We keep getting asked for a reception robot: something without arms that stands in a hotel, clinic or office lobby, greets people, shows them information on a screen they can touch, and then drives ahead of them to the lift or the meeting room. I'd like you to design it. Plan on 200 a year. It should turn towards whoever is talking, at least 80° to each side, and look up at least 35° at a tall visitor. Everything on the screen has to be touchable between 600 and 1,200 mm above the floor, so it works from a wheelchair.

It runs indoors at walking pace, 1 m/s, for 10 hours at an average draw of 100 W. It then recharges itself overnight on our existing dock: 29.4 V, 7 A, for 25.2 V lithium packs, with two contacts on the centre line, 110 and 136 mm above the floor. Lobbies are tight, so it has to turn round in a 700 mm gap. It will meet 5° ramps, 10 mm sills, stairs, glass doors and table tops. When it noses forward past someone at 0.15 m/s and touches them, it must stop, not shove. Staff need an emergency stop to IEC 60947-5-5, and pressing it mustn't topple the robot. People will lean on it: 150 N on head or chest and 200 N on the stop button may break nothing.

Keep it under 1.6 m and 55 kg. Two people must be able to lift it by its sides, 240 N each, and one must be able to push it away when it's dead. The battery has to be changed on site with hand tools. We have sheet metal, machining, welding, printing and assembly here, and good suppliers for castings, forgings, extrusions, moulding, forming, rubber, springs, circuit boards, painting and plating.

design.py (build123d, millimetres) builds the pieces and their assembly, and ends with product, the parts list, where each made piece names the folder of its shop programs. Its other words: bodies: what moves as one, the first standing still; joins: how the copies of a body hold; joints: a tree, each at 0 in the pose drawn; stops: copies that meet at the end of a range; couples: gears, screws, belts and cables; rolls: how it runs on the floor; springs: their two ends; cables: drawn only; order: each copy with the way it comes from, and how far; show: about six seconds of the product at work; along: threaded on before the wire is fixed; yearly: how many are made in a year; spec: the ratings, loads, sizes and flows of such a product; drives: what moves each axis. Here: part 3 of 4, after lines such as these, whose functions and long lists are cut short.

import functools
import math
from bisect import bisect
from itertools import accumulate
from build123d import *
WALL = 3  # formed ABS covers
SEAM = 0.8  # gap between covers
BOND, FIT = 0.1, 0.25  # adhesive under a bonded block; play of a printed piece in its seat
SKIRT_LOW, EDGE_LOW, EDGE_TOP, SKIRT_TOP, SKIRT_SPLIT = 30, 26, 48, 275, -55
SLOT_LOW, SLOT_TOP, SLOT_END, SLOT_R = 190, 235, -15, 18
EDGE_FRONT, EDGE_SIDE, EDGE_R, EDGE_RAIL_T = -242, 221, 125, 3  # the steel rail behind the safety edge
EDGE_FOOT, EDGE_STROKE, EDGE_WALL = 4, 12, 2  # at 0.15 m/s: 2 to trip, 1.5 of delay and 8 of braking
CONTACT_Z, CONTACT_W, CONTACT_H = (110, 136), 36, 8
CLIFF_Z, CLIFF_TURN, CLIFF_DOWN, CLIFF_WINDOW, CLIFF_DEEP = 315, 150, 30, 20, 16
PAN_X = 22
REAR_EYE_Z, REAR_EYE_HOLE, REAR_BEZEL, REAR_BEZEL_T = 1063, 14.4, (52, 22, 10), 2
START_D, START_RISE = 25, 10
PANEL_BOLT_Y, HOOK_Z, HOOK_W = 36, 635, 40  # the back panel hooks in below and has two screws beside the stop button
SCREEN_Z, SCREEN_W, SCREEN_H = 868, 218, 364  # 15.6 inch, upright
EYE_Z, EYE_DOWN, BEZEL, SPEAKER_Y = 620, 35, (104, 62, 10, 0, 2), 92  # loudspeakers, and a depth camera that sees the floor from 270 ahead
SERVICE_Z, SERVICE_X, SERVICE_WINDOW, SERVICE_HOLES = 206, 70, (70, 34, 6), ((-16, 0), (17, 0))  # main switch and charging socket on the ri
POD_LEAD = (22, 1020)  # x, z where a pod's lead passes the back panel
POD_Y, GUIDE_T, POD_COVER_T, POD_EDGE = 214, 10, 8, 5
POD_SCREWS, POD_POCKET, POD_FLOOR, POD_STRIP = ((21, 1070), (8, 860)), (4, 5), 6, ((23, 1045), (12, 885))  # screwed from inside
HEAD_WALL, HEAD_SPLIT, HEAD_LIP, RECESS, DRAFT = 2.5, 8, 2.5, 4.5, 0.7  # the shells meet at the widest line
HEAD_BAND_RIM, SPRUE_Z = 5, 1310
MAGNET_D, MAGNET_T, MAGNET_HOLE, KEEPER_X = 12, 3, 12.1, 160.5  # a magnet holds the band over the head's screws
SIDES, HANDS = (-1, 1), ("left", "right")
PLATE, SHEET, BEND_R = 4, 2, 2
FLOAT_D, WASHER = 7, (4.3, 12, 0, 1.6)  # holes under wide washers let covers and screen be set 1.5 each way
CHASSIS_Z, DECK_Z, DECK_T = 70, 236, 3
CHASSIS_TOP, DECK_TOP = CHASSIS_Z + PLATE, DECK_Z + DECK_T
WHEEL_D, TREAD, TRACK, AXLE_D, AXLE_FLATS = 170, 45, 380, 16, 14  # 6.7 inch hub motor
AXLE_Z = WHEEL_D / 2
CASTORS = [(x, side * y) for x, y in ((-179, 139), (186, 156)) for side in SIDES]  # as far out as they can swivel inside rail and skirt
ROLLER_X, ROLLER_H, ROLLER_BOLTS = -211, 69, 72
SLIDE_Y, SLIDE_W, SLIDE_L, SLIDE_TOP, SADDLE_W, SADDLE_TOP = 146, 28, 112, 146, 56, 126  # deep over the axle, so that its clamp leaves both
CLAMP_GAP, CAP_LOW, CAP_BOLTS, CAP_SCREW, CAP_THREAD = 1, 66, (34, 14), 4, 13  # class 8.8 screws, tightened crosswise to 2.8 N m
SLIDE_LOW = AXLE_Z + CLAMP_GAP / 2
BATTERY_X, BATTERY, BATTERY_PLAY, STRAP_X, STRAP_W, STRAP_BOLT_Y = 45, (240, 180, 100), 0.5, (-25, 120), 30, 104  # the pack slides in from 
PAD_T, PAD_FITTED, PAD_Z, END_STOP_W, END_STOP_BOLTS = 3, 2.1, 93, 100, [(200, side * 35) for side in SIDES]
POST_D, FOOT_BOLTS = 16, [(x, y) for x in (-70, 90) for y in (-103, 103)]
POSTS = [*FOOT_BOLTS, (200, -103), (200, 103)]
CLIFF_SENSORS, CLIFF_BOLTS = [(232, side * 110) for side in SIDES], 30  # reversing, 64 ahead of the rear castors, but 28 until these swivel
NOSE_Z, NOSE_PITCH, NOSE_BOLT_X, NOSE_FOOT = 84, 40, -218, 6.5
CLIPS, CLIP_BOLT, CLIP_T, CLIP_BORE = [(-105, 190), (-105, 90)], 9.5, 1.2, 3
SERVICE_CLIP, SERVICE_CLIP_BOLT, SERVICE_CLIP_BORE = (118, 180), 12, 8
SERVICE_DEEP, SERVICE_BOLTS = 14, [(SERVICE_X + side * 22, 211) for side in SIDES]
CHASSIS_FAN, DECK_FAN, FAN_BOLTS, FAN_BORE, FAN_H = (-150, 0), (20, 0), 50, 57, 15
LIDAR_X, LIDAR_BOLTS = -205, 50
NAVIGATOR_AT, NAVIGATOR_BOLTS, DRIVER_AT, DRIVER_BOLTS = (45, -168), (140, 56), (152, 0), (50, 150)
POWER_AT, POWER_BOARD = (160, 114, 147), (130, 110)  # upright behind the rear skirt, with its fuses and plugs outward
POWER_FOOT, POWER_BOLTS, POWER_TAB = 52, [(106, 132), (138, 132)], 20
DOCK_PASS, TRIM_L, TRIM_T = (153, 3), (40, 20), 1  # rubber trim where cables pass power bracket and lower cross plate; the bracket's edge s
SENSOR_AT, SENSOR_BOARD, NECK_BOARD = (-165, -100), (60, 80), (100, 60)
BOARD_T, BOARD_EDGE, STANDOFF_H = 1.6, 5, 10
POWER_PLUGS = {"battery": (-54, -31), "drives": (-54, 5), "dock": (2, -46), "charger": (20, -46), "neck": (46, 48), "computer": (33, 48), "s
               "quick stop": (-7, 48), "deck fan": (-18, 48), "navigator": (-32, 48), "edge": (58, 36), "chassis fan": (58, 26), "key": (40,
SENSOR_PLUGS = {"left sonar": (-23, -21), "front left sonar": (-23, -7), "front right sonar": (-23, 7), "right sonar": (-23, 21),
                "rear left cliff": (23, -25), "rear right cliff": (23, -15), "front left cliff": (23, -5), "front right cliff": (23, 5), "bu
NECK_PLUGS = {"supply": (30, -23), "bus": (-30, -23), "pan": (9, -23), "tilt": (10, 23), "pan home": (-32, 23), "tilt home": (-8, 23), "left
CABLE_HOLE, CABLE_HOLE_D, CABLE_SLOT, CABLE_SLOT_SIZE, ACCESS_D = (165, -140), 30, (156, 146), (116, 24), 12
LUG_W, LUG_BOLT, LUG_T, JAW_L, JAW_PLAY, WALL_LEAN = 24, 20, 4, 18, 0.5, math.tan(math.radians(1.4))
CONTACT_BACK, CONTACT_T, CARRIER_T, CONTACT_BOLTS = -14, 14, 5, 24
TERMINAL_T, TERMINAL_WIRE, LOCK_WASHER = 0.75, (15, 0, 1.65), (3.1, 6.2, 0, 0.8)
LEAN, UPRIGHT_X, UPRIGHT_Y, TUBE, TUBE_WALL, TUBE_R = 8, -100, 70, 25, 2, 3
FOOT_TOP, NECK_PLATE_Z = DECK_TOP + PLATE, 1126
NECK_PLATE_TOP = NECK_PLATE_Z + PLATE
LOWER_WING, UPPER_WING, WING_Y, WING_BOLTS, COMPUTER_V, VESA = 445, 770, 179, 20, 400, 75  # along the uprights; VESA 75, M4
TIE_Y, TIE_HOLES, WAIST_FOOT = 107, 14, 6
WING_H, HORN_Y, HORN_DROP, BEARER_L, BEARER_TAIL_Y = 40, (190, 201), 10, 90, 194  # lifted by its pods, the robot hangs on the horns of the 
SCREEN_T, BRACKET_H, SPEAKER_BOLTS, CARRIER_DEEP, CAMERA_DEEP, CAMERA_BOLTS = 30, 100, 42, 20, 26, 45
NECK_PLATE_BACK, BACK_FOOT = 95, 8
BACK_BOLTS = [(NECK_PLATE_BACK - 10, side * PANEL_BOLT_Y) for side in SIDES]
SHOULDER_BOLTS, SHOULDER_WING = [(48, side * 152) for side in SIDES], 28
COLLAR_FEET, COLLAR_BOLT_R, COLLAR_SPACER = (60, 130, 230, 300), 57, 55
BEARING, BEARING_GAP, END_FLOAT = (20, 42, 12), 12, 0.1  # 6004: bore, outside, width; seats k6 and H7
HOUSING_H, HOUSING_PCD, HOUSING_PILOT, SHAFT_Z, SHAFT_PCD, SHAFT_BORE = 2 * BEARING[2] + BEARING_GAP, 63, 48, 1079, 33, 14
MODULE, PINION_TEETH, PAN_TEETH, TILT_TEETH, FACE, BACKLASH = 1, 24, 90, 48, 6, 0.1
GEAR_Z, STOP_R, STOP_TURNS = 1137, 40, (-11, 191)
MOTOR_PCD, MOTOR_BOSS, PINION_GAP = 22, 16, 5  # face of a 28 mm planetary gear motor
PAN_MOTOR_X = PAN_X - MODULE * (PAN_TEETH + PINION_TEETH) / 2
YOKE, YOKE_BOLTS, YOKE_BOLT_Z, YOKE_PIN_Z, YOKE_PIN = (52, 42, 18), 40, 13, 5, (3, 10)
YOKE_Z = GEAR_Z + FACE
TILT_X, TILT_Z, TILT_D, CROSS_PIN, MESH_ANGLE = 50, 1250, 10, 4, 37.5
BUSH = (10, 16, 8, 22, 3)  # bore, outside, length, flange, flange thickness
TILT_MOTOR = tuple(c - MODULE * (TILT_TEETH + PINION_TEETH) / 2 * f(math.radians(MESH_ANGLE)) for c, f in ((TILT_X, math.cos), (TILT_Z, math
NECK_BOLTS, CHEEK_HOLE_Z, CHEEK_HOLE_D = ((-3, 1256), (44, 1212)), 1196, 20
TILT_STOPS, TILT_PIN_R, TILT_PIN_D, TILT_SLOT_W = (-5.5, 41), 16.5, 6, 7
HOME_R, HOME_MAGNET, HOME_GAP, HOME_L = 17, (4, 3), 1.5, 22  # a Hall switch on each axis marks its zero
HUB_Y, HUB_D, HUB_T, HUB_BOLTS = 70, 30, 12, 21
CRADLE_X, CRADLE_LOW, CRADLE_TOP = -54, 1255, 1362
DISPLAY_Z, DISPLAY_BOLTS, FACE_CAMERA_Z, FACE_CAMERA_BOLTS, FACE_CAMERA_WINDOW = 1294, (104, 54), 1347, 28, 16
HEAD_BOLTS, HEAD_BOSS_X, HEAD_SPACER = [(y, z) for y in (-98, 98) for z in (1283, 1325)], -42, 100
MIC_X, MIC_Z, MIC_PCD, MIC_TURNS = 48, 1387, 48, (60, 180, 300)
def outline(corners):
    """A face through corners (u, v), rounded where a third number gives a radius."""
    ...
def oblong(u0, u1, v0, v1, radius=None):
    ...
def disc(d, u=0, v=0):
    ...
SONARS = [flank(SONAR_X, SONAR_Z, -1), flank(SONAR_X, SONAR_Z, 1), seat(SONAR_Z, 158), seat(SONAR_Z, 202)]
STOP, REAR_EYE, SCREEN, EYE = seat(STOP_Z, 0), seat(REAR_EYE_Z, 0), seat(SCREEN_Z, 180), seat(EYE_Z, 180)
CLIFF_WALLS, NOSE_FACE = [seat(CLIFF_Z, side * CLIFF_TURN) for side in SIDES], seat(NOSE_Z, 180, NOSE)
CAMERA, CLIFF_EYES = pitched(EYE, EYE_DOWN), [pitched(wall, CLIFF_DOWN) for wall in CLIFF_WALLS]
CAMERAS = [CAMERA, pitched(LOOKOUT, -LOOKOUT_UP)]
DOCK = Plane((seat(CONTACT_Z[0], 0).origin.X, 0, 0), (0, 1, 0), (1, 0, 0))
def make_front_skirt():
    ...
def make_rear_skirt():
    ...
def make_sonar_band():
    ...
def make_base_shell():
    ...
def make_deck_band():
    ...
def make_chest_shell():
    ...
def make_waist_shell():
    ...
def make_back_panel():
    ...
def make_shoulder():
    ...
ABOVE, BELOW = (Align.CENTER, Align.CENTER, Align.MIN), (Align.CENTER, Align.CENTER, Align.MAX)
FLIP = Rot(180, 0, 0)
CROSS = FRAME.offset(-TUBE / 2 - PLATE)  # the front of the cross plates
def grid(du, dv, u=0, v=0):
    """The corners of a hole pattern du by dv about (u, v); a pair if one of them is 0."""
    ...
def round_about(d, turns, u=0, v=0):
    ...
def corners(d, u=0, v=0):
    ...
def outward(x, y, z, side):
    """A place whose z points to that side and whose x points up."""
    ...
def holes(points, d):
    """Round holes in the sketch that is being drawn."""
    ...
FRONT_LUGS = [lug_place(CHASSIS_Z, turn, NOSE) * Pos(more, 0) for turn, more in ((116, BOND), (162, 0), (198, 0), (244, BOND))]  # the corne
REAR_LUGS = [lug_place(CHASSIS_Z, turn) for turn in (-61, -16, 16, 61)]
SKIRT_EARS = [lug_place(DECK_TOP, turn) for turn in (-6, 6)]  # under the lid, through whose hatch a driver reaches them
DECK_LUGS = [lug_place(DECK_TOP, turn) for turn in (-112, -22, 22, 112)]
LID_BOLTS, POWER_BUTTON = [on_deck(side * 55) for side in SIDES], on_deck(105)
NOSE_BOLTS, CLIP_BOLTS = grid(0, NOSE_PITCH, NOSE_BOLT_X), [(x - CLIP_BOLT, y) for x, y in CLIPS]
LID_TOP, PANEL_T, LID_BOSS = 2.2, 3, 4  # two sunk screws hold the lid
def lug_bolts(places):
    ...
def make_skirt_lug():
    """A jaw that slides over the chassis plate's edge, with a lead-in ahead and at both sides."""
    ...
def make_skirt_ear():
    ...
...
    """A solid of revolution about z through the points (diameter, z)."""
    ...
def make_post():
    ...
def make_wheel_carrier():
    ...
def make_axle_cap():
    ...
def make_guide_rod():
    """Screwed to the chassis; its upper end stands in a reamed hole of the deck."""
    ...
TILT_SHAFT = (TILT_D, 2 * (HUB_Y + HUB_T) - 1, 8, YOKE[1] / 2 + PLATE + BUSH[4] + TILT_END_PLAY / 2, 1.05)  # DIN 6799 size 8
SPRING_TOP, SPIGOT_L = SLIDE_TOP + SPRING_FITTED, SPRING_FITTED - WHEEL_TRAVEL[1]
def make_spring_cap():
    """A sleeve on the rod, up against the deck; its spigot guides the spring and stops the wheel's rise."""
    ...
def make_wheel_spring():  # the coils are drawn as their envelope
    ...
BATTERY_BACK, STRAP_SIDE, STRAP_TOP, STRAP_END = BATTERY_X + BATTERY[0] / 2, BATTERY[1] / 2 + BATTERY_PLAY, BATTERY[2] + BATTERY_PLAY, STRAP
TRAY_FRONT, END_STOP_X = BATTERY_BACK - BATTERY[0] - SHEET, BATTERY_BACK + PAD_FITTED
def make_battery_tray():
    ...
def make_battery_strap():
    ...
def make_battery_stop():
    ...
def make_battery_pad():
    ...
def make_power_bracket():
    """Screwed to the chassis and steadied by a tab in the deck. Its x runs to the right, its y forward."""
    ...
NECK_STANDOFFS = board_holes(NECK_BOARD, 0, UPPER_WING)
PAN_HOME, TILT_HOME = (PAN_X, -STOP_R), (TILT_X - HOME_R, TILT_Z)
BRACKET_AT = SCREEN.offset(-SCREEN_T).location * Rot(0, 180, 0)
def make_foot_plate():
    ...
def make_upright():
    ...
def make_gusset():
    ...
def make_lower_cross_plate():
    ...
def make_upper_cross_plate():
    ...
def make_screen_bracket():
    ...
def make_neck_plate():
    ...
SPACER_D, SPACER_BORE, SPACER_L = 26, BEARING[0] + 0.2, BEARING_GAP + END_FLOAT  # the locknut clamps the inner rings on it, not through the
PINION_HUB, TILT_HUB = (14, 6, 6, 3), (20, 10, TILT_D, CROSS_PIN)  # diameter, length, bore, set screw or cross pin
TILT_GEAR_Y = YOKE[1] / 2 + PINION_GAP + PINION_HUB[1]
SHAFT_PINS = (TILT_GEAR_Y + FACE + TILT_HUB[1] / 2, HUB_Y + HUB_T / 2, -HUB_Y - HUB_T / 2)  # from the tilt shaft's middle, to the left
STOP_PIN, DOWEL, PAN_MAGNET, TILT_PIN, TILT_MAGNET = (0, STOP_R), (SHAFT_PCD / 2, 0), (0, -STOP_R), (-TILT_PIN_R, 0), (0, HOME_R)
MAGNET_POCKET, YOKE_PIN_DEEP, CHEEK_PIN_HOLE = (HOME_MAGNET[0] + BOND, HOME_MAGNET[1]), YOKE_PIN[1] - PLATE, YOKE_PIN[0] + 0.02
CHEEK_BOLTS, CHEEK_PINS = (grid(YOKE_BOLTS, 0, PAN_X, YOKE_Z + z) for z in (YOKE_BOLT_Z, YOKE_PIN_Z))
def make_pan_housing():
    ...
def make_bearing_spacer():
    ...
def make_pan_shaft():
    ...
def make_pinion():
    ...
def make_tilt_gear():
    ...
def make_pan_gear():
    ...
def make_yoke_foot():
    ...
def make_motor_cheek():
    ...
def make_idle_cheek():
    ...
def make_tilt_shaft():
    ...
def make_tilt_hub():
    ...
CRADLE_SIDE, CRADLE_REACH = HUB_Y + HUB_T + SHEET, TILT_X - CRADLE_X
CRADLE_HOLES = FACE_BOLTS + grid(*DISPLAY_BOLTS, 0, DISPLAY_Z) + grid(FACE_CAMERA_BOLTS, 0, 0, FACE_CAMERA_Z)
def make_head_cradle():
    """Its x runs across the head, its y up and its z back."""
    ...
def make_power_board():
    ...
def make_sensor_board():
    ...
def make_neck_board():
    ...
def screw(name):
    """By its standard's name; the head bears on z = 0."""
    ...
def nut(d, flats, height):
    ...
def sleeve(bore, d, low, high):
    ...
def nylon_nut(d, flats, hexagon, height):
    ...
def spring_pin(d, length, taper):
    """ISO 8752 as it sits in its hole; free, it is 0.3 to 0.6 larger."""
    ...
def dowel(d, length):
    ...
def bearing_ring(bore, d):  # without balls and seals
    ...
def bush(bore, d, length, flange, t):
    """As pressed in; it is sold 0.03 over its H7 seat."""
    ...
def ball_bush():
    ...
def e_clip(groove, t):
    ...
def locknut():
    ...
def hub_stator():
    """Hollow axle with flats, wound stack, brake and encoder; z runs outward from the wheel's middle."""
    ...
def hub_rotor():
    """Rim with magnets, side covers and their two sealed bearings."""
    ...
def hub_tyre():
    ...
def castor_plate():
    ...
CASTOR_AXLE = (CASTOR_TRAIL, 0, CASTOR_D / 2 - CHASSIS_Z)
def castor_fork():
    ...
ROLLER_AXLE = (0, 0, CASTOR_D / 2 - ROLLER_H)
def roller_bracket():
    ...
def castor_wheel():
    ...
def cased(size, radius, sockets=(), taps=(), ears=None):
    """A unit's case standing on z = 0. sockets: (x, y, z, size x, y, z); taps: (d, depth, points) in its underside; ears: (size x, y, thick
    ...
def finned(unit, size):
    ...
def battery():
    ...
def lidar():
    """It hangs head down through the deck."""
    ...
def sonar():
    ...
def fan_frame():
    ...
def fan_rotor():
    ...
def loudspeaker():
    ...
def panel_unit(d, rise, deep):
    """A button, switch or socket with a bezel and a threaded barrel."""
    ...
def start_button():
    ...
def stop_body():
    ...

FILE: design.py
def stop_head():
    with BuildPart() as head:
        add(turned(((0, 10), (18, 10), (18, 18), (30, 18), (30, 33), (0, 33))))
        fillet(head.edges().group_by(Axis.Z)[-1], 9)
    return head.part


def gear_motor():
    with BuildPart() as motor:
        add(turned(((6.1, 2), (MOTOR_BOSS, 2), (MOTOR_BOSS, 0), (28, 0), (28, -33), (27.6, -33), (27.6, -71), (26, -71), (26, -81), (0, -81), (0, -6), (6.1, -6))))
        with Locations(*corners(MOTOR_PCD)):
            Hole(1.5, 5)
    return motor.part


def motor_shaft():
    with BuildPart() as shaft:
        add(sleeve(0, 6 - 0.03, -6, 16))
        with Locations((5, 0, 4)):
            Box(5, 8, 14, align=ABOVE, mode=Mode.SUBTRACT)
    return shaft.part


def stop_contacts():
    with BuildPart() as contacts:
        with Locations((0, 0, -13)):
            Box(30, 38, 8, align=BELOW)
            Box(20, 36, 34, align=BELOW)
    return contacts.part


def navigator():
    return finned(cased((130, 80, 40), 4, [(-9, 40, 23, 96, 12, 14)], ears=(150, 70, 2, 4.5, grid(*NAVIGATOR_BOLTS))), (130, 80, 40))


def wheel_driver():
    return cased((76, 140, 32), 3, [(0, 0, 32, 16, 120, 16)], ears=(66, 160, 2, 4.5, grid(*DRIVER_BOLTS)))


def computer():
    return finned(cased((180, 130, 45), 5, [(0, 0, 22, 140, 142, 16)], (4, 8, grid(VESA, VESA))), (180, 130, 45))


def touch_screen():
    with BuildPart() as screen:
        add(cased((SCREEN_W, SCREEN_H, SCREEN_T), 8, [(0, 0, 0, 30, 16, 8)], (4, 8, grid(VESA, VESA))))
        with Locations((0, 0, SCREEN_T)):
            Box(194, 344, 1, mode=Mode.SUBTRACT)
    return screen.part


def depth_camera():
    with BuildPart() as camera:
        add(cased((90, 25, 25), 12, [(0, 0, 0, 10, 6, 10)], (3, 4, grid(CAMERA_BOLTS, 0))))
        with Locations(*((u, 0, 25) for u in (-32, -17, 11, 32))):
            Hole(4.5, 1)
    return camera.part


def cliff_sensor():
    return cased((12, 22, 10), 1, ears=(8, 36, 1.5, 3.2, grid(0, CLIFF_BOLTS)))


def face_display():
    return cased((121, 76, 6), 2, [(0, 22, 0, 44, 10, 10)], (3, 5, grid(*DISPLAY_BOLTS)))


def face_camera():
    with BuildPart() as camera:
        add(cased((36, 14, 7), 2, [(0, 0, 0, 7, 5, 10)], (3, 5, grid(FACE_CAMERA_BOLTS, 0))))
        Cylinder(6, 17, align=ABOVE)
    return camera.part


def microphone_ring():
    with BuildPart() as unit:
        with BuildSketch():
            Circle(30)
            holes(round_about(MIC_PCD, MIC_TURNS), 3.2)
        extrude(amount=-BOARD_T)
        Box(24, 24, 5, align=BELOW)
    return unit.part


def light_strip():
    return cased((STRIP_L, 8, 1), 0.5, [(u, 0, 1.5, 4, 6, 2) for u in range(-72, 73, 12)])


def grommet(d, bore, outside, t):
    flange = [(d, 0), (outside, 0), (outside, 1.2), (outside - 1.6, 2), (bore, 2)]
    return turned(flange + [(size, -t - z) for size, z in flange[::-1]])


def edge_trim():
    """A rubber channel round the deck's cable slot."""
    length, width = CABLE_SLOT_SIZE
    with BuildPart() as trim:
        with BuildSketch(Plane.XY.offset(-1.5), Plane.XY.offset(DECK_T)):
            SlotOverall(length + 8, width + 8)
        extrude(amount=1.5)
        with BuildSketch():
            SlotOverall(length, width)
        extrude(amount=DECK_T)
        with BuildSketch():
            SlotOverall(length - 3, width - 3)
        extrude(amount=2 * DECK_T, both=True, mode=Mode.SUBTRACT)
    return trim.part


def edge_channel(panel, length):
    """Rubber trim on a straight edge, which lies on x = 0; the sheet reaches toward -x, with its middle on y = 0."""
    with BuildPart() as trim:
        with BuildSketch():
            add(oblong(-6, TRIM_T, -panel / 2 - TRIM_T, panel / 2 + TRIM_T))
            add(oblong(-8, 0, -panel / 2, panel / 2), mode=Mode.SUBTRACT)
        extrude(amount=length / 2, both=True)
    return trim.part


def cable_clip(bore, bolt):
    middle = bore / 2 + CLIP_T
    with BuildPart() as clip:
        with BuildSketch(Plane.YZ):
            add([disc(2 * middle, 0, middle), oblong(0, bolt + 5, 0, 2 * CLIP_T)])
            holes([(0, middle)], bore)
        extrude(amount=5, both=True)
        with Locations((0, bolt)):
            Hole(2.2)
    return clip.part


def ring_terminal():
    end, _, middle = TERMINAL_WIRE
    with BuildPart() as terminal:
        with BuildSketch():
            add([disc(5.7), oblong(0, 6, -1.4, 1.4)])
            holes([(0, 0)], 3.2)
        extrude(amount=TERMINAL_T)
        with BuildSketch(Plane.YZ.offset(end)):
            add(disc(4.3, 0, middle))
        extrude(amount=-10)
    return terminal.part


def home_switch():
    """Its face lies on z = 0 and looks up."""
    return turned(((0, 0), (4, 0), (5, -0.5), (5, -HOME_L), (0, -HOME_L)))


def cable_tie():
    """Drawn tight through a cross plate and round the cables behind it."""
    with BuildPart() as tie:
        with BuildSketch(Plane.XZ):
            add([oblong(-TIE_HOLES / 2 - 0.8, TIE_HOLES / 2 + 0.8, -1.2, PLATE + 7.7, 2), oblong(-3.2, 3.2, -4.6, -1)])
            add(oblong(0.4 - TIE_HOLES / 2, TIE_HOLES / 2 - 0.4, 0, PLATE + 6.5, 0.8), mode=Mode.SUBTRACT)
        extrude(amount=1.8, both=True)
    return tie.part


def spacer(d, flats, length):
    """Hexagon spacer with a stud below and a tapped hole above."""
    with BuildPart() as piece:
        with BuildSketch():
            RegularPolygon(flats / 2, 6, major_radius=False)
        extrude(amount=length)
        Cylinder(d / 2, 6, align=BELOW)
        with Locations((0, 0, length)):
            Hole(d / 2, 8)
    return piece.part


def safety_edge():
    """One hollow section all round, with its foot on the rail and the contact chain in its chamber. It is drawn as the rail is."""
    height, deep = EDGE_TOP - EDGE_LOW, EDGE_FOOT + EDGE_STROKE + EDGE_WALL
    outside = outline(((0, 0), (deep, 0, 6), (deep, height, 6), (0, height)))
    chamber = oblong(EDGE_FOOT, deep - EDGE_WALL, EDGE_WALL, height - EDGE_WALL, 4)
    with BuildPart() as edge:
        for section, plug, mode in ((outside, 0, Mode.ADD), (chamber, EDGE_WALL, Mode.SUBTRACT)):
            end = EDGE_RAIL[0][1] - plug
            with BuildLine(Plane.XZ) as way:
                FilletPolyline((EDGE_SIDE, end), *EDGE_RAIL[2:0:-1], (-EDGE_SIDE, end), radius=EDGE_R)
            sweep(Pos(EDGE_SIDE, 0, end) * section, way.wire(), mode=mode)
        with Locations(Pos(EDGE_LEAD_Y, height, CLIPS[0][0]) * Rot(90, 0, 0)):  # its lead
            Hole(1.3, height / 2)
    return edge.part


# ---------------------------------------------------------------- assembly
def copies(piece, places):
    return [place * piece for place in places]


def lying(points, z, turn=Pos()):
    return [Pos(x, y, z) * turn for x, y in points]


def upon(plane, points, height=0, turn=Pos()):
    return [plane.location * place for place in lying(points, height, turn)]


def both_sides(points, y):
    """Places at these (x, z) on the left, then on the right, each pointing outward."""
    return [outward(x, side * y, z, side) for side in SIDES for x, z in points]


def side_on(y):
    """For a piece drawn from the side, which reaches from y to the left."""
    return Plane.XZ.offset(-y).location


def set_screws(hubs, top, height):
    return [hub * Pos(top, 0, height) * Rot(0, 90, 0) for hub in hubs]


def on_washers(seats):
    return [place * Pos(0, 0, WASHER[3]) for place in seats]


ABOUT = Rot(0, 180, 0)
WHEELS, SLIDES = both_sides([(0, AXLE_Z)], TRACK / 2), [side_on(side * SLIDE_Y + SLIDE_W / 2) for side in SIDES]
ROLLER_AT, RAIL_AT = Pos(ROLLER_X, 0, CHASSIS_Z), Plane((0, 0, EDGE_LOW), (0, 1, 0), (1, 0, 0)).location
BATTERY_Z, BOARD_Z = CHASSIS_TOP + SHEET, DECK_Z + STANDOFF_H
STRAPS = lying([(x, 0) for x in STRAP_X], BATTERY_Z, Rot(0, 0, 90))
FANS = [Pos(*CHASSIS_FAN, CHASSIS_TOP), Pos(*DECK_FAN, DECK_TOP)]
STOP_FACE, BUTTON_FACE, REAR_FACE = STOP.offset(0.65 + PANEL_T), POWER_BUTTON.offset(PANEL_T - 0.5), REAR_EYE.offset(2 * BOND + REAR_BEZEL_T)
KEY_AT, SOCKET_AT = upon(SERVICE_FACE, SERVICE_HOLES)
CHEST_BOLTS = [p for v in (LOWER_WING, UPPER_WING) for p in grid(2 * WING_Y, WING_BOLTS, 0, v)]
BEARINGS = [Pos(PAN_X, 0, NECK_PLATE_Z - BEARING[2] - k * (BEARING[2] + SPACER_L)) for k in (1, 0)]
MOTORS = [Pos(PAN_MOTOR_X, 0, NECK_PLATE_Z), outward(TILT_MOTOR[0], -YOKE[1] / 2, TILT_MOTOR[1], -1)]
ROTORS = [MOTORS[0] * Rot(0, 0, 180 / PINION_TEETH), MOTORS[1]]
PINIONS = [rotor * Pos(0, 0, PINION_GAP + PINION_HUB[1] + FACE) * FLIP for rotor in ROTORS]
TILT_AXIS = [(TILT_X, TILT_Z)]
TILT_GEAR_AT, HUBS = outward(TILT_X, -TILT_GEAR_Y, TILT_Z, -1), both_sides(TILT_AXIS, HUB_Y)
TERMINALS = [DOCK.location * Pos(0, z, CONTACT_BACK) * ABOUT * Rot(0, 0, way * 90) for way, z in zip(SIDES, CONTACT_Z)]
HOME_SWITCHES = [Pos(*PAN_HOME, GEAR_Z - HOME_GAP), TILT_GEAR_AT * Pos(*TILT_MAGNET, -HOME_GAP)]
CHEST_SEATS = upon(CROSS, [p for p in CHEST_BOLTS if p not in WAIST_BOLTS], PLATE)
WAIST_SEATS, SCREEN_SEATS = upon(CROSS, WAIST_BOLTS, PLATE + WAIST_FOOT), upon(SCREEN, grid(VESA, VESA), -SCREEN_T - SHEET, FLIP)
BASE_SEATS, SKIRT_SEATS = (lying(lug_bolts(lugs), DECK_TOP + LUG_T) for lugs in (DECK_LUGS, SKIRT_EARS))
CRADLE_FACE, KEEPER_AT = Plane.YZ.offset(CRADLE_X), Plane.YZ.offset(KEEPER_X).location * Pos(0, SPRUE_Z)

if __name__ == "__main__":
    assembly = Compound(children=[
        Pos(0, 0, CHASSIS_Z) * make_chassis_plate(),  # Chassis plate-1

        RAIL_AT * make_edge_rail(),  # Edge rail-1
        RAIL_AT * safety_edge(),  # Safety edge-1
        *copies(castor_plate(), lying(CASTORS, CHASSIS_Z)),  # Castor plate
        *copies(castor_fork(), lying(CASTORS, CHASSIS_Z)),  # Castor fork
        *copies(castor_wheel(), lying(CASTORS, CHASSIS_Z, Pos(CASTOR_AXLE) * Rot(90, 0, 0))),  # Castor wheel
        ROLLER_AT * roller_bracket(),  # Anti-tip bracket-1
        ROLLER_AT * Pos(ROLLER_AXLE) * Rot(90, 0, 0) * castor_wheel(),  # Anti-tip roller-1
        *copies(screw("ISO7380 M6x16"), lying(CASTOR_HOLES + ROLLER_HOLES, CHASSIS_Z - 2, FLIP)),  # Castor screw
        *copies(nylon_nut(6, 10, 5.2, 7), lying(CASTOR_HOLES + ROLLER_HOLES, CHASSIS_TOP)),  # Castor nut
        *copies(make_guide_rod(), lying(RODS, CHASSIS_TOP)),  # Guide rod
        *copies(screw("ISO4762 M6x16"), lying(RODS, CHASSIS_Z, FLIP)),  # Rod screw
        *copies(make_wheel_carrier(), SLIDES),  # Wheel carrier
        *copies(ball_bush(), lying(RODS, SLIDE_LOW)),  # Ball bush
        *copies(hub_stator(), WHEELS),  # Hub motor stator
        *copies(hub_rotor(), WHEELS),  # Hub motor rotor
        *copies(hub_tyre(), WHEELS),  # Tyre
        *copies(make_axle_cap(), SLIDES),  # Axle cap
        *copies(screw("ISO4762 M4x30"), [p for side in SIDES for p in lying(grid(*CAP_BOLTS, 0, side * SLIDE_Y), CAP_LOW, FLIP)]),  # Cap screw
        *copies(make_wheel_spring(), lying(RODS, SLIDE_TOP)),  # Wheel spring
        *copies(make_spring_cap(), lying(RODS, SPRING_TOP)),  # Spring cap
        Pos(0, 0, CHASSIS_TOP) * make_battery_tray(),  # Battery tray-1
        Pos(BATTERY_X, 0, BATTERY_Z) * battery(),  # Battery-1
        *copies(make_battery_strap(), STRAPS),  # Battery strap
        *copies(screw("ISO7380 M4x8"), lying(STRAP_HOLES, BATTERY_Z + SHEET)),  # Strap screw
        Pos(0, 0, CHASSIS_TOP) * make_battery_stop(),  # Battery stop-1
        Plane.YZ.offset(END_STOP_X - PAD_T).location * Pos(0, PAD_Z) * make_battery_pad(),  # Battery pad-1
        *copies(screw("ISO7380 M4x6"), lying(END_STOP_BOLTS, BATTERY_Z)),  # Battery stop screw
        *copies(cliff_sensor(), lying(CLIFF_SENSORS, CHASSIS_TOP)),  # Cliff sensor
        *copies(screw("ISO7380 M3x6"), lying(CLIFF_HOLES, CHASSIS_TOP + 1.5)),  # Cliff sensor screw
        Pos() * make_nose_block(),  # Nose block-1
        *copies(sleeve(4, 5, -6, 0), upon(NOSE_FACE, grid(NOSE_PITCH, 0), -WALL - BOND)),  # Nose insert
        *copies(screw("ISO7380 M4x10"), lying(NOSE_BOLTS, CHASSIS_TOP + NOSE_FOOT)),  # Nose block screw
        *copies(cable_clip(CLIP_BORE, CLIP_BOLT), lying(CLIPS, CHASSIS_TOP, Rot(0, 0, 90))),  # Cable clip
        *copies(screw("ISO7380 M4x8"), lying(CLIP_BOLTS, CHASSIS_TOP + 2 * CLIP_T) + lying([SERVICE_CLIP_NUT], DECK_Z - 2 * CLIP_T, FLIP)),  # Clip screw
        Pos(0, 0, CHASSIS_TOP) * Rot(0, 0, 90) * make_power_bracket(),  # Power bracket-1
        Pos(POWER_AT[0] + POWER_BOARD[0] / 2 + 1 - DOCK_PASS[1], POWER_AT[1] + SHEET / 2, DOCK_PASS[0]) * edge_channel(SHEET, TRIM_L[0]),  # Bracket trim-1
        *copies(screw("ISO7380 M4x6"), lying(POWER_BOLTS, CHASSIS_TOP + SHEET)),  # Power bracket screw
        *copies(fan_frame(), FANS),  # Fan frame
        *copies(fan_rotor(), FANS),  # Fan rotor
        *copies(screw("ISO7380 M4x20"), [fan * p for fan in FANS for p in lying(grid(FAN_BOLTS, FAN_BOLTS), FAN_H)]),  # Fan screw
        *copies(make_post(), lying(POSTS, CHASSIS_TOP)),  # Post
        *copies(screw("ISO4762 M8x20"), lying(POSTS, CHASSIS_Z, FLIP)),  # Lower post screw
        Pos(0, 0, DECK_Z) * make_deck_plate(),  # Deck plate-1
        *copies(turned(((4, -0.9), (CLINCH_D, -0.9), (CLINCH_D, 0), (7.9, 0), (7.9, 2), (4, 2))), lying(DECK_NUTS, DECK_Z, FLIP) + lying([SERVICE_CLIP_NUT], DECK_TOP)),  # Deck nut
        *copies(screw("ISO4762 M8x20"), lying(POSTS[len(FOOT_BOLTS):], DECK_TOP)),  # Upper post screw
        Pos(*CABLE_HOLE, DECK_TOP) * grommet(CABLE_HOLE_D, 24, 34, DECK_T),  # Grommet-1
        Pos(*CABLE_SLOT, DECK_Z) * edge_trim(),  # Edge trim-1
        Pos(LIDAR_X, 0, DECK_TOP) * lidar(),  # Lidar-1
        *copies(screw("ISO7380 M3x8"), lying(DECK_TAPS[3], DECK_TOP + 4)),  # Lidar screw
        Pos(*NAVIGATOR_AT, DECK_TOP) * navigator(),  # Navigation computer-1
        Pos(*DRIVER_AT, DECK_TOP) * wheel_driver(),  # Wheel driver-1
        *copies(screw("ISO7380 M4x8"), lying(BOX_HOLES, DECK_TOP + 2)),  # Unit screw
        *copies(sleeve(3, STANDOFF_D, 0, STANDOFF_H), lying(DECK_STANDOFFS, DECK_Z) + upon(POWER, POWER_STANDOFFS) + upon(CROSS, NECK_STANDOFFS)),  # Standoff
        POWER.offset(STANDOFF_H).location * make_power_board(),  # Power board-1
        Pos(*SENSOR_AT, BOARD_Z) * make_sensor_board(),  # Sensor board-1
        CROSS.location * Pos(0, UPPER_WING, STANDOFF_H) * make_neck_board(),  # Neck board-1
        *copies(screw("ISO7380 M3x6"), lying(DECK_STANDOFFS, BOARD_Z + BOARD_T) + upon(POWER, POWER_STANDOFFS, STANDOFF_H + BOARD_T) + upon(CROSS, NECK_STANDOFFS, STANDOFF_H + BOARD_T)),  # Board screw

        Pos() * make_front_skirt(),  # Front skirt-1
        Pos(0, 0, SLOT_LOW - WALL) * make_slot_floor(),  # Slot floor-1
        Plane((0, 0, SLOT_LOW + SEAM), (0, 1, 0), (1, 0, 0)).location * make_slot_wall(),  # Slot wall-1
        Pos() * make_rear_skirt(),  # Rear skirt-1
        *copies(make_skirt_lug(), FRONT_LUGS + REAR_LUGS),  # Skirt lug
        *copies(make_skirt_ear(), SKIRT_EARS),  # Skirt ear
        *copies(sleeve(*WASHER), SKIRT_SEATS),  # Skirt washer
        *copies(screw("ISO7380 M4x12"), on_washers(SKIRT_SEATS)),  # Skirt screw
        *copies(screw("ISO7380 M4x10"), upon(NOSE_FACE, grid(NOSE_PITCH, 0), BOND)),  # Nose screw
        Pos() * make_dock_carrier(),  # Dock carrier-1
        *copies(make_dock_contact(), upon(DOCK, [(0, z) for z in CONTACT_Z], 0, ABOUT)),  # Dock contact
        *copies(screw("ISO7380 M3x10"), upon(DOCK, [p for z in CONTACT_Z for p in grid(CONTACT_BOLTS, 0, 0, z)], CONTACT_BACK - CARRIER_T, ABOUT)),  # Contact screw
        *copies(ring_terminal(), TERMINALS),  # Ring terminal
        *copies(sleeve(*LOCK_WASHER), [place * Pos(0, 0, TERMINAL_T) for place in TERMINALS]),  # Terminal washer
        *copies(screw("ISO7380 M3x6"), [place * Pos(0, 0, TERMINAL_T + LOCK_WASHER[3]) for place in TERMINALS]),  # Terminal screw
        Pos() * make_service_panel(),  # Service panel-1
        *copies(sleeve(4, 5, -6, 0), lying(SERVICE_BOLTS, DECK_Z)),  # Service insert
        *copies(screw("ISO7380 M4x8"), lying(SERVICE_BOLTS, DECK_TOP)),  # Service screw
        Pos(*SERVICE_CLIP, DECK_Z) * ABOUT * cable_clip(SERVICE_CLIP_BORE, SERVICE_CLIP_BOLT),  # Service clip-1
        KEY_AT * panel_unit(19, 3, 26),  # Main switch-1
        KEY_AT * Pos(0, 0, -PANEL_T) * FLIP * nut(19, 22, 3),  # Main switch nut-1
        SOCKET_AT * panel_unit(16, 6, 15),  # Charging socket-1
        SOCKET_AT * Pos(0, 0, -PANEL_T) * FLIP * nut(16, 19, 3),  # Charging socket nut-1
        Pos() * make_base_shell(),  # Base shell-1
        Pos() * make_sonar_band(),  # Sonar band-1
        Pos() * make_left_sonar_holder(),  # Left sonar holder-1
        Pos() * make_right_sonar_holder(),  # Right sonar holder-1
        Pos() * make_front_right_sonar_holder(),  # Front right sonar holder-1
        Pos() * make_front_left_sonar_holder(),  # Front left sonar holder-1
        *copies(sonar(), [plane.location for plane in SONARS]),  # Sonar
        Pos() * make_left_cliff_holder(),  # Left cliff holder-1
        Pos() * make_right_cliff_holder(),  # Right cliff holder-1
        *copies(cliff_sensor(), [eye.offset(-CLIFF_DEEP).location * FLIP * Rot(0, 0, 90) for eye in CLIFF_EYES]),  # Cliff sensor
        *copies(screw("TAPPING 2.9x6.5"), [p for eye in CLIFF_EYES for p in upon(eye, grid(CLIFF_BOLTS, 0), -CLIFF_DEEP - 1.5, FLIP)]),  # Cliff holder screw
        *copies(make_deck_lug(), DECK_LUGS),  # Deck lug
        *copies(sleeve(*WASHER), BASE_SEATS),  # Base shell washer
        *copies(screw("ISO7380 M4x12"), on_washers(BASE_SEATS)),  # Base shell screw
        Pos() * make_deck_band(),  # Deck band-1
        Pos() * make_left_band_tab(),  # Left band tab-1
        Pos() * make_right_band_tab(),  # Right band tab-1
        Pos() * make_front_band_tab(),  # Front band tab-1
        Pos() * make_rear_band_tab(),  # Rear band tab-1
        Pos() * make_left_lid_bridge(),  # Left lid bridge-1
        Pos() * make_right_lid_bridge(),  # Right lid bridge-1
        *copies(sleeve(3, 4, -5, 0), [plane.offset(-LID_BOSS).location for plane in LID_BOLTS]),  # Lid insert
        Pos() * make_deck_lid(),  # Deck lid-1
        *copies(screw("ISO10642 M3x10"), [plane.offset(LID_TOP - 0.2).location for plane in LID_BOLTS]),  # Lid screw
        BUTTON_FACE.location * start_button(),  # Start button-1
        BUTTON_FACE.offset(-PANEL_T).location * FLIP * nut(START_D, START_D + 3, 3),  # Start button nut-1

        Pos(0, 0, DECK_TOP) * make_foot_plate(),  # Foot plate-1
        *copies(screw("ISO4762 M8x25"), lying(FOOT_BOLTS, FOOT_TOP)),  # Foot screw
        *copies(make_upright(), lying(grid(0, 2 * UPRIGHT_Y, UPRIGHT_X), FOOT_TOP, Rot(0, LEAN, 0))),  # Upright
        *copies(make_gusset(), [Pos(0, 0, FOOT_TOP) * side_on(side * UPRIGHT_Y + PLATE / 2) for side in SIDES]),  # Gusset
        CROSS.location * make_lower_cross_plate(),  # Lower cross plate-1
        CROSS.location * make_upper_cross_plate(),  # Upper cross plate-1
        *copies(edge_channel(PLATE, TRIM_L[1]), [CROSS.location * Plane((TIE_Y, LOWER_WING + side * WING_H / 2, PLATE / 2), (0, side, 0), (1, 0, 0)).location for side in SIDES]),  # Wing trim
        BRACKET_AT * make_screen_bracket(),  # Screen bracket-1
        Pos(0, 0, NECK_PLATE_Z) * make_neck_plate(),  # Neck plate-1
        SCREEN.offset(-SCREEN_T).location * touch_screen(),  # Touch screen-1
        *copies(sleeve(*WASHER), SCREEN_SEATS),  # Screen washer
        *copies(screw("ISO7380 M4x8"), on_washers(SCREEN_SEATS)),  # Screen screw
        CROSS.location * Pos(0, COMPUTER_V) * ABOUT * computer(),  # Interaction computer-1
        *copies(screw("ISO7380 M4x10"), upon(CROSS, grid(VESA, VESA, 0, COMPUTER_V), PLATE)),  # Computer screw
        Pos() * make_chest_shell(),  # Chest shell-1
        Pos() * make_lower_left_lug(),  # Lower left lug-1
        Pos() * make_lower_right_lug(),  # Lower right lug-1
        Pos() * make_upper_left_lug(),  # Upper left lug-1
        Pos() * make_upper_right_lug(),  # Upper right lug-1
        *copies(sleeve(4, 5, -6, 0), upon(CROSS, CHEST_BOLTS)),  # Chest insert
        *copies(sleeve(*WASHER), CHEST_SEATS),  # Chest washer
        *copies(screw("ISO7380 M4x10"), on_washers(CHEST_SEATS)),  # Chest screw
        *copies(sleeve(*WASHER), WAIST_SEATS),  # Waist washer
        *copies(screw("ISO7380 M4x16"), on_washers(WAIST_SEATS)),  # Waist screw
        *copies(cable_tie(), upon(CROSS, [(TIE_Y, v) for v in (LOWER_WING, UPPER_WING)])),  # Cable tie
        Pos() * make_front_carrier(),  # Front carrier-1
        Pos() * make_lookout_hood(),  # Lookout hood-1
        *copies(depth_camera(), [aim.offset(-CAMERA_DEEP).location for aim in CAMERAS]),  # Depth camera
        *copies(screw("ISO7380 M3x6"), [p for aim in CAMERAS for p in upon(aim, grid(CAMERA_BOLTS, 0), -CAMERA_DEEP - WALL, FLIP)]),  # Depth camera screw
        *copies(loudspeaker(), upon(EYE, grid(2 * SPEAKER_Y, 0), -CARRIER_DEEP)),  # Loudspeaker
        *copies(screw("TAPPING 2.9x9.5"), upon(EYE, SPEAKER_HOLES, -CARRIER_DEEP - 1, FLIP)),  # Loudspeaker screw
        Pos() * make_waist_shell(),  # Waist shell-1
        Pos() * make_back_panel(),  # Back panel-1
        Pos() * make_left_waist_tab(),  # Left waist tab-1
        Pos() * make_right_waist_tab(),  # Right waist tab-1
        Pos() * make_waist_hook(),  # Waist hook-1
        Pos() * make_back_hook(),  # Back hook-1
        *copies(make_back_lug(), lying(grid(0, 2 * PANEL_BOLT_Y), 0)),  # Back lug
        *copies(screw("ISO7380 M4x12"), lying(BACK_BOLTS, NECK_PLATE_TOP + BACK_FOOT)),  # Back lug screw
        *copies(sleeve(4, 5, -6, 0), upon(STOP, grid(2 * PANEL_BOLT_Y, 0), -WALL - BOND)),  # Back insert
        *copies(screw("ISO7380 M4x10"), upon(STOP, grid(2 * PANEL_BOLT_Y, 0), BOND)),  # Back screw
        STOP_FACE.offset(-PANEL_T).location * make_stop_seat(),  # Stop seat-1
        STOP_FACE.location * stop_body(),  # Emergency stop body-1
        STOP_FACE.location * stop_head(),  # Emergency stop head-1
        STOP_FACE.location * sleeve(22, 29, -PANEL_T - 6, -PANEL_T),  # Emergency stop nut-1
        STOP_FACE.location * stop_contacts(),  # Emergency stop contacts-1
        REAR_FACE.offset(-REAR_BEZEL_T).location * make_rear_bezel(),  # Rear bezel-1
        REAR_FACE.location * panel_unit(14, 2, 20),  # Rear sensor-1
        REAR_EYE.offset(-WALL).location * FLIP * nut(14, 17, 3),  # Rear sensor nut-1
        Pos() * make_left_pylon(),  # Left pylon-1
        Pos() * make_right_pylon(),  # Right pylon-1
        Pos() * make_left_pod_bearer(),  # Left pod bearer-1
        Pos() * make_right_pod_bearer(),  # Right pod bearer-1
        *copies(sleeve(3, 4, -4, 0), [p * FLIP for p in both_sides(POD_SCREWS, POD_Y + GUIDE_T)]),  # Pod insert
        *copies(light_strip(), [side_on(-POD_Y) * STRIP_AT, side_on(POD_Y) * STRIP_AT * FLIP]),  # LED strip
        *copies(make_light_guide(), [side_on(-POD_Y), side_on(POD_Y + GUIDE_T)]),  # Light guide
        *copies(screw("ISO7380 M3x20"), [p * FLIP for p in both_sides(POD_SCREWS, POD_Y - POD_FLOOR)]),  # Pod screw
        side_on(-POD_Y - GUIDE_T) * make_left_pod_cover(),  # Left pod cover-1
        side_on(POD_Y + GUIDE_T) * FLIP * make_right_pod_cover(),  # Right pod cover-1
        Pos() * make_shoulder(),  # Shoulder-1
        Pos() * make_left_shoulder_block(),  # Left shoulder block-1
        Pos() * make_right_shoulder_block(),  # Right shoulder block-1
        *copies(sleeve(4, 5, -6, 0), lying(SHOULDER_BOLTS, NECK_PLATE_TOP, FLIP)),  # Shoulder insert
        *copies(screw("ISO7380 M4x10"), lying(SHOULDER_BOLTS, NECK_PLATE_Z, FLIP)),  # Shoulder screw
        Pos() * make_collar(),  # Collar-1
        *copies(spacer(4, 7, COLLAR_SPACER), lying(COLLAR_BOLTS, NECK_PLATE_TOP)),  # Collar spacer
        *copies(screw("ISO7380 M4x8"), lying(COLLAR_BOLTS, COLLAR_FLANGE + HEAD_WALL)),  # Collar screw

        Pos(PAN_X, 0, NECK_PLATE_Z - HOUSING_H) * make_pan_housing(),  # Pan housing-1
        *copies(screw("ISO7380 M4x12"), lying(corners(HOUSING_PCD, PAN_X), NECK_PLATE_TOP)),  # Housing screw
        *copies(bearing_ring(27.2, BEARING[1]), BEARINGS),  # Bearing outer ring
        *copies(bearing_ring(BEARING[0], 27), BEARINGS),  # Bearing inner ring
        BEARINGS[0] * Pos(0, 0, BEARING[2]) * make_bearing_spacer(),  # Bearing spacer-1
        Pos(PAN_X, 0, SHAFT_Z) * make_pan_shaft(),  # Pan shaft-1
        BEARINGS[0] * locknut(),  # Locknut-1
        Pos(PAN_X, 0, GEAR_Z) * make_pan_gear(),  # Pan gear-1
        Pos(PAN_X, 0, YOKE_Z + 5) * Pos(DOWEL) * spring_pin(3, 16, 0.6),  # Yoke dowel-1
        Pos(PAN_X, 0, YOKE_Z) * Pos(STOP_PIN) * Rot(0, 0, 90) * spring_pin(4, 12, 0.75),  # Pan stop pin-1
        *copies(screw("ISO4762 M4x6"), lying(round_about(2 * STOP_R, STOP_TURNS, PAN_X), NECK_PLATE_TOP)),  # Pan stop screw
        *copies(gear_motor(), MOTORS),  # Neck motor
        *copies(motor_shaft(), ROTORS),  # Neck motor shaft
        *copies(screw("ISO7380 M3x8"), [motor * p for motor in MOTORS for p in lying(corners(MOTOR_PCD), PLATE)]),  # Motor screw
        *copies(make_pinion(), PINIONS),  # Pinion
        *copies(screw("ISO4026 M3x4"), set_screws(PINIONS, 6.5, FACE + PINION_HUB[1] / 2)),  # Pinion set screw
        Pos(PAN_X, 0, YOKE_Z) * make_yoke_foot(),  # Yoke foot-1
        *copies(screw("ISO4762 M4x30"), lying(corners(SHAFT_PCD, PAN_X), YOKE_Z + YOKE[2])),  # Yoke screw
        side_on(PLATE - CHEEK_Y) * make_motor_cheek(),  # Motor cheek-1
        side_on(CHEEK_Y) * make_idle_cheek(),  # Idle cheek-1
        outward(PAN_X, CHEEK_Y, CHEEK_HOLE_Z, 1) * grommet(CHEEK_HOLE_D, 14, 22, PLATE),  # Cheek grommet-1
        *copies(dowel(*YOKE_PIN), both_sides(CHEEK_PINS, YOKE[1] / 2 - YOKE_PIN_DEEP)),  # Cheek dowel
        *copies(screw("ISO7380 M4x12"), both_sides(CHEEK_BOLTS, CHEEK_Y)),  # Cheek screw
        *copies(bush(*BUSH), both_sides(TILT_AXIS, CHEEK_Y)),  # Tilt bush
        outward(TILT_X, 0, TILT_Z, -1) * make_tilt_shaft(),  # Tilt shaft-1
        *copies(e_clip(8, 1), both_sides(TILT_AXIS, TILT_SHAFT[3])),  # Tilt clip
        TILT_GEAR_AT * make_tilt_gear(),  # Tilt gear-1
        TILT_GEAR_AT * Pos(*TILT_PIN, FACE) * FLIP * dowel(TILT_PIN_D, 20),  # Tilt stop pin-1
        *copies(sleeve(0, HOME_MAGNET[0], 0, HOME_MAGNET[1]), [Pos(*PAN_HOME, GEAR_Z), TILT_GEAR_AT * Pos(TILT_MAGNET)]),  # Home magnet
        *copies(home_switch(), HOME_SWITCHES),  # Home switch
        *copies(nut(5, 8, 2.5), [Pos(*PAN_HOME, NECK_PLATE_TOP), outward(TILT_HOME[0], -CHEEK_Y, TILT_HOME[1], -1)]),  # Home switch nut
        *copies(make_tilt_hub(), HUBS),  # Tilt hub
        Pos(TILT_X, -SHAFT_PINS[0], TILT_Z + TILT_HUB[0] / 2) * spring_pin(CROSS_PIN, TILT_HUB[0], 0.75),  # Tilt gear pin-1
        *copies(spring_pin(CROSS_PIN, HUB_D, 0.75), lying([(TILT_X, -y) for y in SHAFT_PINS[1:]], TILT_Z + HUB_D / 2)),  # Tilt hub pin
        Pos() * make_left_neck_shell(),  # Left neck shell-1
        Pos() * make_right_neck_shell(),  # Right neck shell-1
        *copies(screw("ISO7380 M3x8"), both_sides(NECK_BOLTS, CHEEK_Y + HEAD_WALL)),  # Neck shell screw
        CRADLE_FACE.location * make_head_cradle(),  # Head cradle-1
        *copies(screw("ISO7380 M4x12"), both_sides(grid(HUB_BOLTS, 0, TILT_X, TILT_Z), CRADLE_SIDE)),  # Hub screw
        CRADLE_FACE.location * Pos(0, DISPLAY_Z) * ABOUT * face_display(),  # Face display-1
        CRADLE_FACE.location * Pos(0, FACE_CAMERA_Z) * ABOUT * face_camera(),  # Face camera-1
        *copies(screw("ISO7380 M3x6"), upon(CRADLE_FACE, CRADLE_HOLES, SHEET)),  # Cradle screw
        Pos() * make_face_shell(),  # Face shell-1
        Pos() * make_chin_lip(),  # Chin lip-1
        *copies(sleeve(3, 4, -5, 0), [p for x, points in HEAD_BOSSES for p in upon(Plane.YZ, points, x)]),  # Head insert
        *copies(spacer(3, 5.5, HEAD_SPACER), upon(Plane.YZ, HEAD_BOLTS, HEAD_BOSS_X)),  # Head spacer
        Pos() * make_visor(),  # Visor-1
        Pos() * make_rear_head_shell(),  # Rear head shell-1
        Pos() * make_nape_lip(),  # Nape lip-1
        *copies(screw("ISO7380 M3x8"), upon(HEAD_TUBES, HEAD_BOLTS, HEAD_WALL)),  # Head screw
        Pos() * make_microphone_holder(),  # Microphone holder-1

        Pos(0, 0, MIC_Z) * make_microphone_gasket(),  # Microphone gasket-1
        Pos(MIC_X, 0, MIC_Z) * microphone_ring(),  # Microphone array-1
        *copies(screw("TAPPING 2.9x6.5"), lying(round_about(MIC_PCD, MIC_TURNS, MIC_X), MIC_Z - BOARD_T, FLIP)),  # Microphone screw
        Pos() * make_head_band(),  # Head band-1
        KEEPER_AT * Pos(0, 0, -MAGNET_T) * sleeve(0, MAGNET_D, 0, MAGNET_T),  # Band magnet-1
        KEEPER_AT * sleeve(0, 10, 0, 0.8),  # Band keeper-1
    ])


# ---------------------------------------------------------------- harness
def lead(d, colour, *corners):
    """A cable along straight runs, bent at 3.5 diameters. A body's name among the corners holds from there on."""
    body, points = "frame", []
    for corner in corners:
        if isinstance(corner, str):
            body = corner
        else:
            points.append((body, Vector(corner)))
    ways = [(b - a).normalized() for (_, a), (_, b) in zip(points, points[1:])]
    through = [(*points[0], ways[0])]
    for (body, point), a, b in zip(points[1:], ways, ways[1:]):
        back = 3.5 * d * math.tan(math.radians(a.get_angle(b)) / 2)
        through += [(body, point - a * back, a), (body, point + b * back, b)] if back > 0.5 else [(body, point, b)]
    through.append((*points[-1], ways[-1]))
    return {"d": d, "finish": f"{colour} rubber", "through": [[body, listed(point), listed(way)] for body, point, way in through]}


def listed(vector):
    return [round(v, 4) for v in vector]


def local(plane, *points):
    return [plane.from_local_coords(p) for p in points]


def to_power(plug, y, dx=0, dz=0):
    """From this far out into a plug on the power board, or into one pin beside the plug's middle."""
    x, face, z = POWER.from_local_coords((*POWER_PLUGS[plug], STANDOFF_H + BOARD_T))
    return [(x + dx, y, z + dz), (x + dx, face, z + dz)]


def from_power(plug, z, dx=0):
    """Out of a plug on the power board, and straight up through the deck's slot."""
    bend, socket = to_power(plug, CABLE_SLOT[1], dx)
    return [socket, bend, (*bend[:2], z)]


def to_sensors(plug, z):
    x, y = (a + b for a, b in zip(SENSOR_AT, SENSOR_PLUGS[plug]))
    return [(x, y, z), (x, y, BOARD_Z + BOARD_T)]


def to_neck(plug, height):
    u, v = NECK_PLUGS[plug]
    return local(CROSS, (u, UPPER_WING + v, height), (u, UPPER_WING + v, STANDOFF_H + BOARD_T))


def to_navigator(x, z):
    return [(x, -100, z), (x, -100, DECK_TOP + 23), (x, NAVIGATOR_AT[1] + 46, DECK_TOP + 23)]


def to_driver(y, z):
    return [(DRIVER_AT[0], y, z), (DRIVER_AT[0], y, DECK_TOP + 40)]


def to_computer(u, run):
    """Into its upper sockets from a positive run away, into its lower ones from a negative."""
    v = COMPUTER_V + math.copysign(71, run)
    return local(CROSS, (u, v + run, -22), (u, v, -22))


def through_deck(way, dx, dy, low, high):
    return [(way[0] + dx, way[1] + dy, z) for z in (low, high)]


def through_service_clip(dy, front, back):
    return [(x, SERVICE_CLIP[1] + dy, SERVICE_CLIP_Z) for x in (front, back)]


def from_sonar(k, z):
    plug, corner = local(SONARS[k], (0, 0, -20), (0, 0, -34))
    return [plug, corner, (corner.X, corner.Y, z)]


PACK_X, AXLE_END, DISPLAY_PLUG = BATTERY_BACK + 6, SLIDE_Y - SLIDE_W / 2, (CRADLE_X + 5, DISPLAY_Z + 22)
FAN_WAYS = [[(CHASSIS_FAN[0], 30, 80), (CHASSIS_FAN[0], 50, 80), (-90, 50, 80), (-90, 50, 190), (64, 50, 190), (64, 154, 190), *to_power("chassis fan", 154)],
            [(DECK_FAN[0] + 30, 0, 246), (64, 0, 246), (64, 0, 292), (100, 110, 292), *from_power("deck fan", 292)[::-1]]]
TERMINAL_ENDS = [(place * Pos(TERMINAL_WIRE)).position for place in TERMINALS]
DOCK_LOOPS = [[(TERMINAL_ENDS[0].X, 0, 84), (TERMINAL_ENDS[0].X, -50, 84), (228, -95, 150), (228, 158, 150)], [(TERMINAL_ENDS[1].X, 0, 182), (TERMINAL_ENDS[1].X, -95, 182), (228, -95, 156), (228, 158, 156)]]
CLIP_X, CLIP_Z, SERVICE_CLIP_Z = CLIPS[0][0], CHASSIS_TOP + CLIP_T + CLIP_BORE / 2, DECK_Z - CLIP_T - SERVICE_CLIP_BORE / 2
HARNESS = [
    *(lead(4, colour, (PACK_X, 66, z), (x, 66, z), (x, 66, low), (x - 4, y, low), *to_power("battery", y, 0, pole))
      for colour, z, x, low, y, pole in (("black", 122, 185, 86, 164, 3.6), ("red", 130, 190, 81, 169, -3.6))),
    # Cut to length and clipped under the deck, well above the tyre.
    lead(3, "black", *local(Plane(KEY_AT), (0, 0, -26), (0, 0, -46)), *through_service_clip(-2.5, 104, 134), (134, 172, 130), *to_power("key", 160)),
    lead(5, "red", *local(Plane(SOCKET_AT), (0, 0, -15), (0, 0, -35)), *through_service_clip(1.5, 82, 142), *to_power("charger", 181)),
    # The dock's leads are long enough to be plugged in with the rear skirt drawn right back.
    *(lead(3, colour, end, *loop, *to_power("dock", y, pole)) for colour, end, loop, y, pole in zip(("black", "red"), TERMINAL_ENDS, DOCK_LOOPS, (158, 165), (-2.5, 2.5))),
    *(lead(4, colour, *to_power("drives", CABLE_SLOT[1] - pole, 0, pole)[::-1], *through_deck(CABLE_SLOT, 47, -pole, 220, 322 - pole), *to_driver(20 + pole, 322 - pole))
      for colour, pole in (("black", 3.6), ("red", -3.6))),
    lead(3, "yellow", *from_power("quick stop", 338), *to_driver(0, 338)),
    lead(6, "black", "left carrier", (0, -AXLE_END - 10, AXLE_Z), (0, -110, AXLE_Z), "frame", (0, -110, 212), (105, -128, 212), *through_deck(CABLE_HOLE, -5, 0, 212, 305), *to_driver(-48, 305)),
    lead(6, "black", "right carrier", (0, AXLE_END + 10, AXLE_Z), (0, 110, AXLE_Z), "frame", (0, 110, 212), (60, 116, 212), *through_deck(CABLE_SLOT, -49, 0, 212, 301), *to_driver(48, 301)),
    lead(5, "red", *from_power("navigator", 350), *to_navigator(54, 350)),
    lead(3, "grey", *to_navigator(72, 296)[::-1], *to_driver(-20, 296)),
    lead(4, "grey", (LIDAR_X + 32, 0, DECK_TOP + 16), (-150, 0, DECK_TOP + 16), (-150, 0, 305), (-120, -100, 305), *to_navigator(18, 305)),
    lead(4, "grey", *to_sensors("bus", 295)[::-1], (-110, -100, 295), *to_navigator(0, 295)),
    lead(3, "grey", *from_sonar(0, 290), *to_sensors("left sonar", 290)),
    lead(3, "grey", *from_sonar(1, 290), (-160, 120, 290), *to_sensors("right sonar", 290)),
    lead(3, "grey", *from_sonar(2, 280), (-202, -60, 280), *to_sensors("front right sonar", 280)),
    lead(3, "grey", *from_sonar(3, 275), *to_sensors("front left sonar", 275)),
    *(lead(2.5, "grey", (*at, CHASSIS_TOP + 10), (*at, 220), *through_deck(CABLE_HOLE, 5, side * 6, 220, 288), (-70, CABLE_HOLE[1] + side * 6, 288), *to_sensors(f"rear {hand} cliff", 288))
      for at, side, hand in zip(CLIFF_SENSORS, SIDES, HANDS)),
    *(lead(2.5, "grey", *local(eye, (0, 0, -CLIFF_DEEP - 10), (0, 0, -44)), (-185, side * 70, z), *to_sensors(f"front {hand} cliff", z)) for eye, side, hand, z in zip(CLIFF_EYES, SIDES, HANDS, (325, 335))),
    # Clipped to the chassis ahead of the tyre.
    lead(2.5, "yellow", (CLIP_X, EDGE_LEAD_Y, EDGE_TOP - 2), (CLIP_X, EDGE_LEAD_Y, 88), (CLIP_X, 212, 88), (CLIP_X, 200, CLIP_Z), (CLIP_X, 70, CLIP_Z),
         (CLIP_X, 70, 183), (72, 70, 183), (72, 146, 183), *to_power("edge", 146)),
    *(lead(1.2, colour, *(Vector(p) + (shift, shift * (k < len(way)), shift) for k, p in enumerate(way, 1))) for way in FAN_WAYS for colour, shift in (("red", -0.8), ("black", 0.8))),
    lead(3, "black", *local(BUTTON_FACE, (0, 0, -30), (0, 0, -60)), (90, 110, 375), (90, 175, 360), *from_power("start", 360)[::-1]),  # with a loop, to lay the lid aside
    # Power climbs the right upright, data the left. The back panel's four leads hang in loops, long enough to be plugged in with the panel held right off.
    lead(4, "yellow", *local(STOP_FACE, (5, -18, -38), (5, -40, -38)), (45, 85, 980), (22, 85, 830), (22, 125, 830), *local(CROSS, (125, 805, 48), (TIE_Y + 4, 805, 8), (TIE_Y + 4, 150, 8)),
         *from_power("stop", 340)[::-1]),
    lead(5, "red", *from_power("neck", 316), *local(CROSS, (102, 120, 14), (TIE_Y - 4, 405, 8), (TIE_Y - 4, 485, 8), (TIE_Y - 4, 690, 47)), *to_neck("supply", 47)),
    lead(4, "red", *from_power("computer", 328), (-90, 150, 340), *local(CROSS, (98, 190, -22)), *to_computer(60, -60)),
    lead(3, "red", *from_power("computer", 334, 4), *local(CROSS, (TIE_Y, 135, 8), (TIE_Y, 495, 8), (100, 520, -22)), *local(SCREEN, (-10, 0, -66), (-10, 0, -SCREEN_T - 4))),  # the touch screen's 12 V
    lead(5, "blue", *to_navigator(36, 330)[::-1], *local(CROSS, (-100, 190, -22)), *to_computer(-60, -60)),
    lead(4, "grey", *local(CAMERA, (0, 0, -31), (0, 0, -70)), *local(CROSS, (0, 295, -75)), *to_computer(0, -34)),
    lead(4, "grey", *local(CAMERAS[1], (0, 0, -31), (0, 0, -60)), *to_computer(15, -65)),
    *(lead(2.5, "black", *local(EYE, (-side * SPEAKER_Y, 0, -CARRIER_DEEP - 32), (-side * SPEAKER_Y, 0, -70)), *local(CROSS, (side * 60, 305, -80)), *to_computer(side * 30, -24)) for side in SIDES),
    lead(6, "black", *local(SCREEN, (0, 0, -SCREEN_T - 4), (0, 0, -72)), *to_computer(0, 50)),
    lead(3, "grey", *to_computer(-30, 190)[::-1], *local(CROSS, (-30, 705, 35)), *to_neck("bus", 35)),
    lead(4, "black", (PAN_MOTOR_X, 0, NECK_PLATE_Z - 81), (PAN_MOTOR_X, 0, 955), *local(CROSS, (9, 712, 35)), *to_neck("pan", 35)),
    lead(3, "grey", *local(REAR_FACE, (0, 0, -20), (0, 0, -40)), (60, 0, 960), (15, 0, 720), (15, 45, 720), *local(CROSS, (45, 560, 40)), *to_computer(45, 160)),
    lead(2, "grey", *local(Plane(HOME_SWITCHES[0]), (0, 0, -HOME_L), (0, 0, -60)), *to_neck("pan home", 35)),
    *(lead(2.5, "black", (POD_LEAD[0], side * POD_Y, POD_LEAD[1]), (POD_LEAD[0], side * 165, POD_LEAD[1]), (0, side * 165, 840), (0, side * 135, 840), *to_neck(plug, 40))
      for side, plug in zip(SIDES, ("left strip", "right strip"))),
    # These three twist in the hollow pan shaft; the thickest plug is threaded first.
    lead(2, "grey", *to_neck("tilt home", 66)[::-1], (PAN_X + 14, -4, SHAFT_Z - 24), (PAN_X + 4.5, 0, SHAFT_Z - 8), "neck", (PAN_X + 4.5, 0, 1170), (46, 0, 1200), (46, 1, 1228),
         *local(Plane(HOME_SWITCHES[1]), (0, 0, -HOME_L - 9.5), (0, 0, -HOME_L))),
    lead(4, "black", *to_neck("tilt", 40)[::-1], (PAN_X, 3, SHAFT_Z - 14), "neck", (PAN_X, 3, CHEEK_HOLE_Z), (PAN_X, 55, CHEEK_HOLE_Z), (PAN_X, 55, TILT_MOTOR[1] - 13)),
    lead(5, "grey", *to_computer(-48, 150)[::-1], *local(CROSS, (-3, 700, 52), (-3, 780, 52)), (PAN_X, -2.5, SHAFT_Z - 14), "neck", (PAN_X, -2.5, 1180), (-2, -2.5, 1210), (-2, 0, 1245),
         (PAN_X + 6, 0, 1272), (PAN_X + 6, 0, 1300), "head", (-15, 0, DISPLAY_PLUG[1]), (DISPLAY_PLUG[0], 0, DISPLAY_PLUG[1])),
    lead(2.5, "grey", "head", (DISPLAY_PLUG[0], 0, FACE_CAMERA_Z), (-34, 0, FACE_CAMERA_Z), (-34, -14, DISPLAY_PLUG[1]), (DISPLAY_PLUG[0], -14, DISPLAY_PLUG[1])),
    # With a loop, to be plugged in while the rear shell is off.
    lead(3.5, "grey", "head", (MIC_X, 0, MIC_Z - 5), (MIC_X, 0, 1358), (110, 0, 1345), (110, 45, 1345), (-10, 45, 1345), (-28, 14, DISPLAY_PLUG[1]), (DISPLAY_PLUG[0], 14, DISPLAY_PLUG[1])),
]
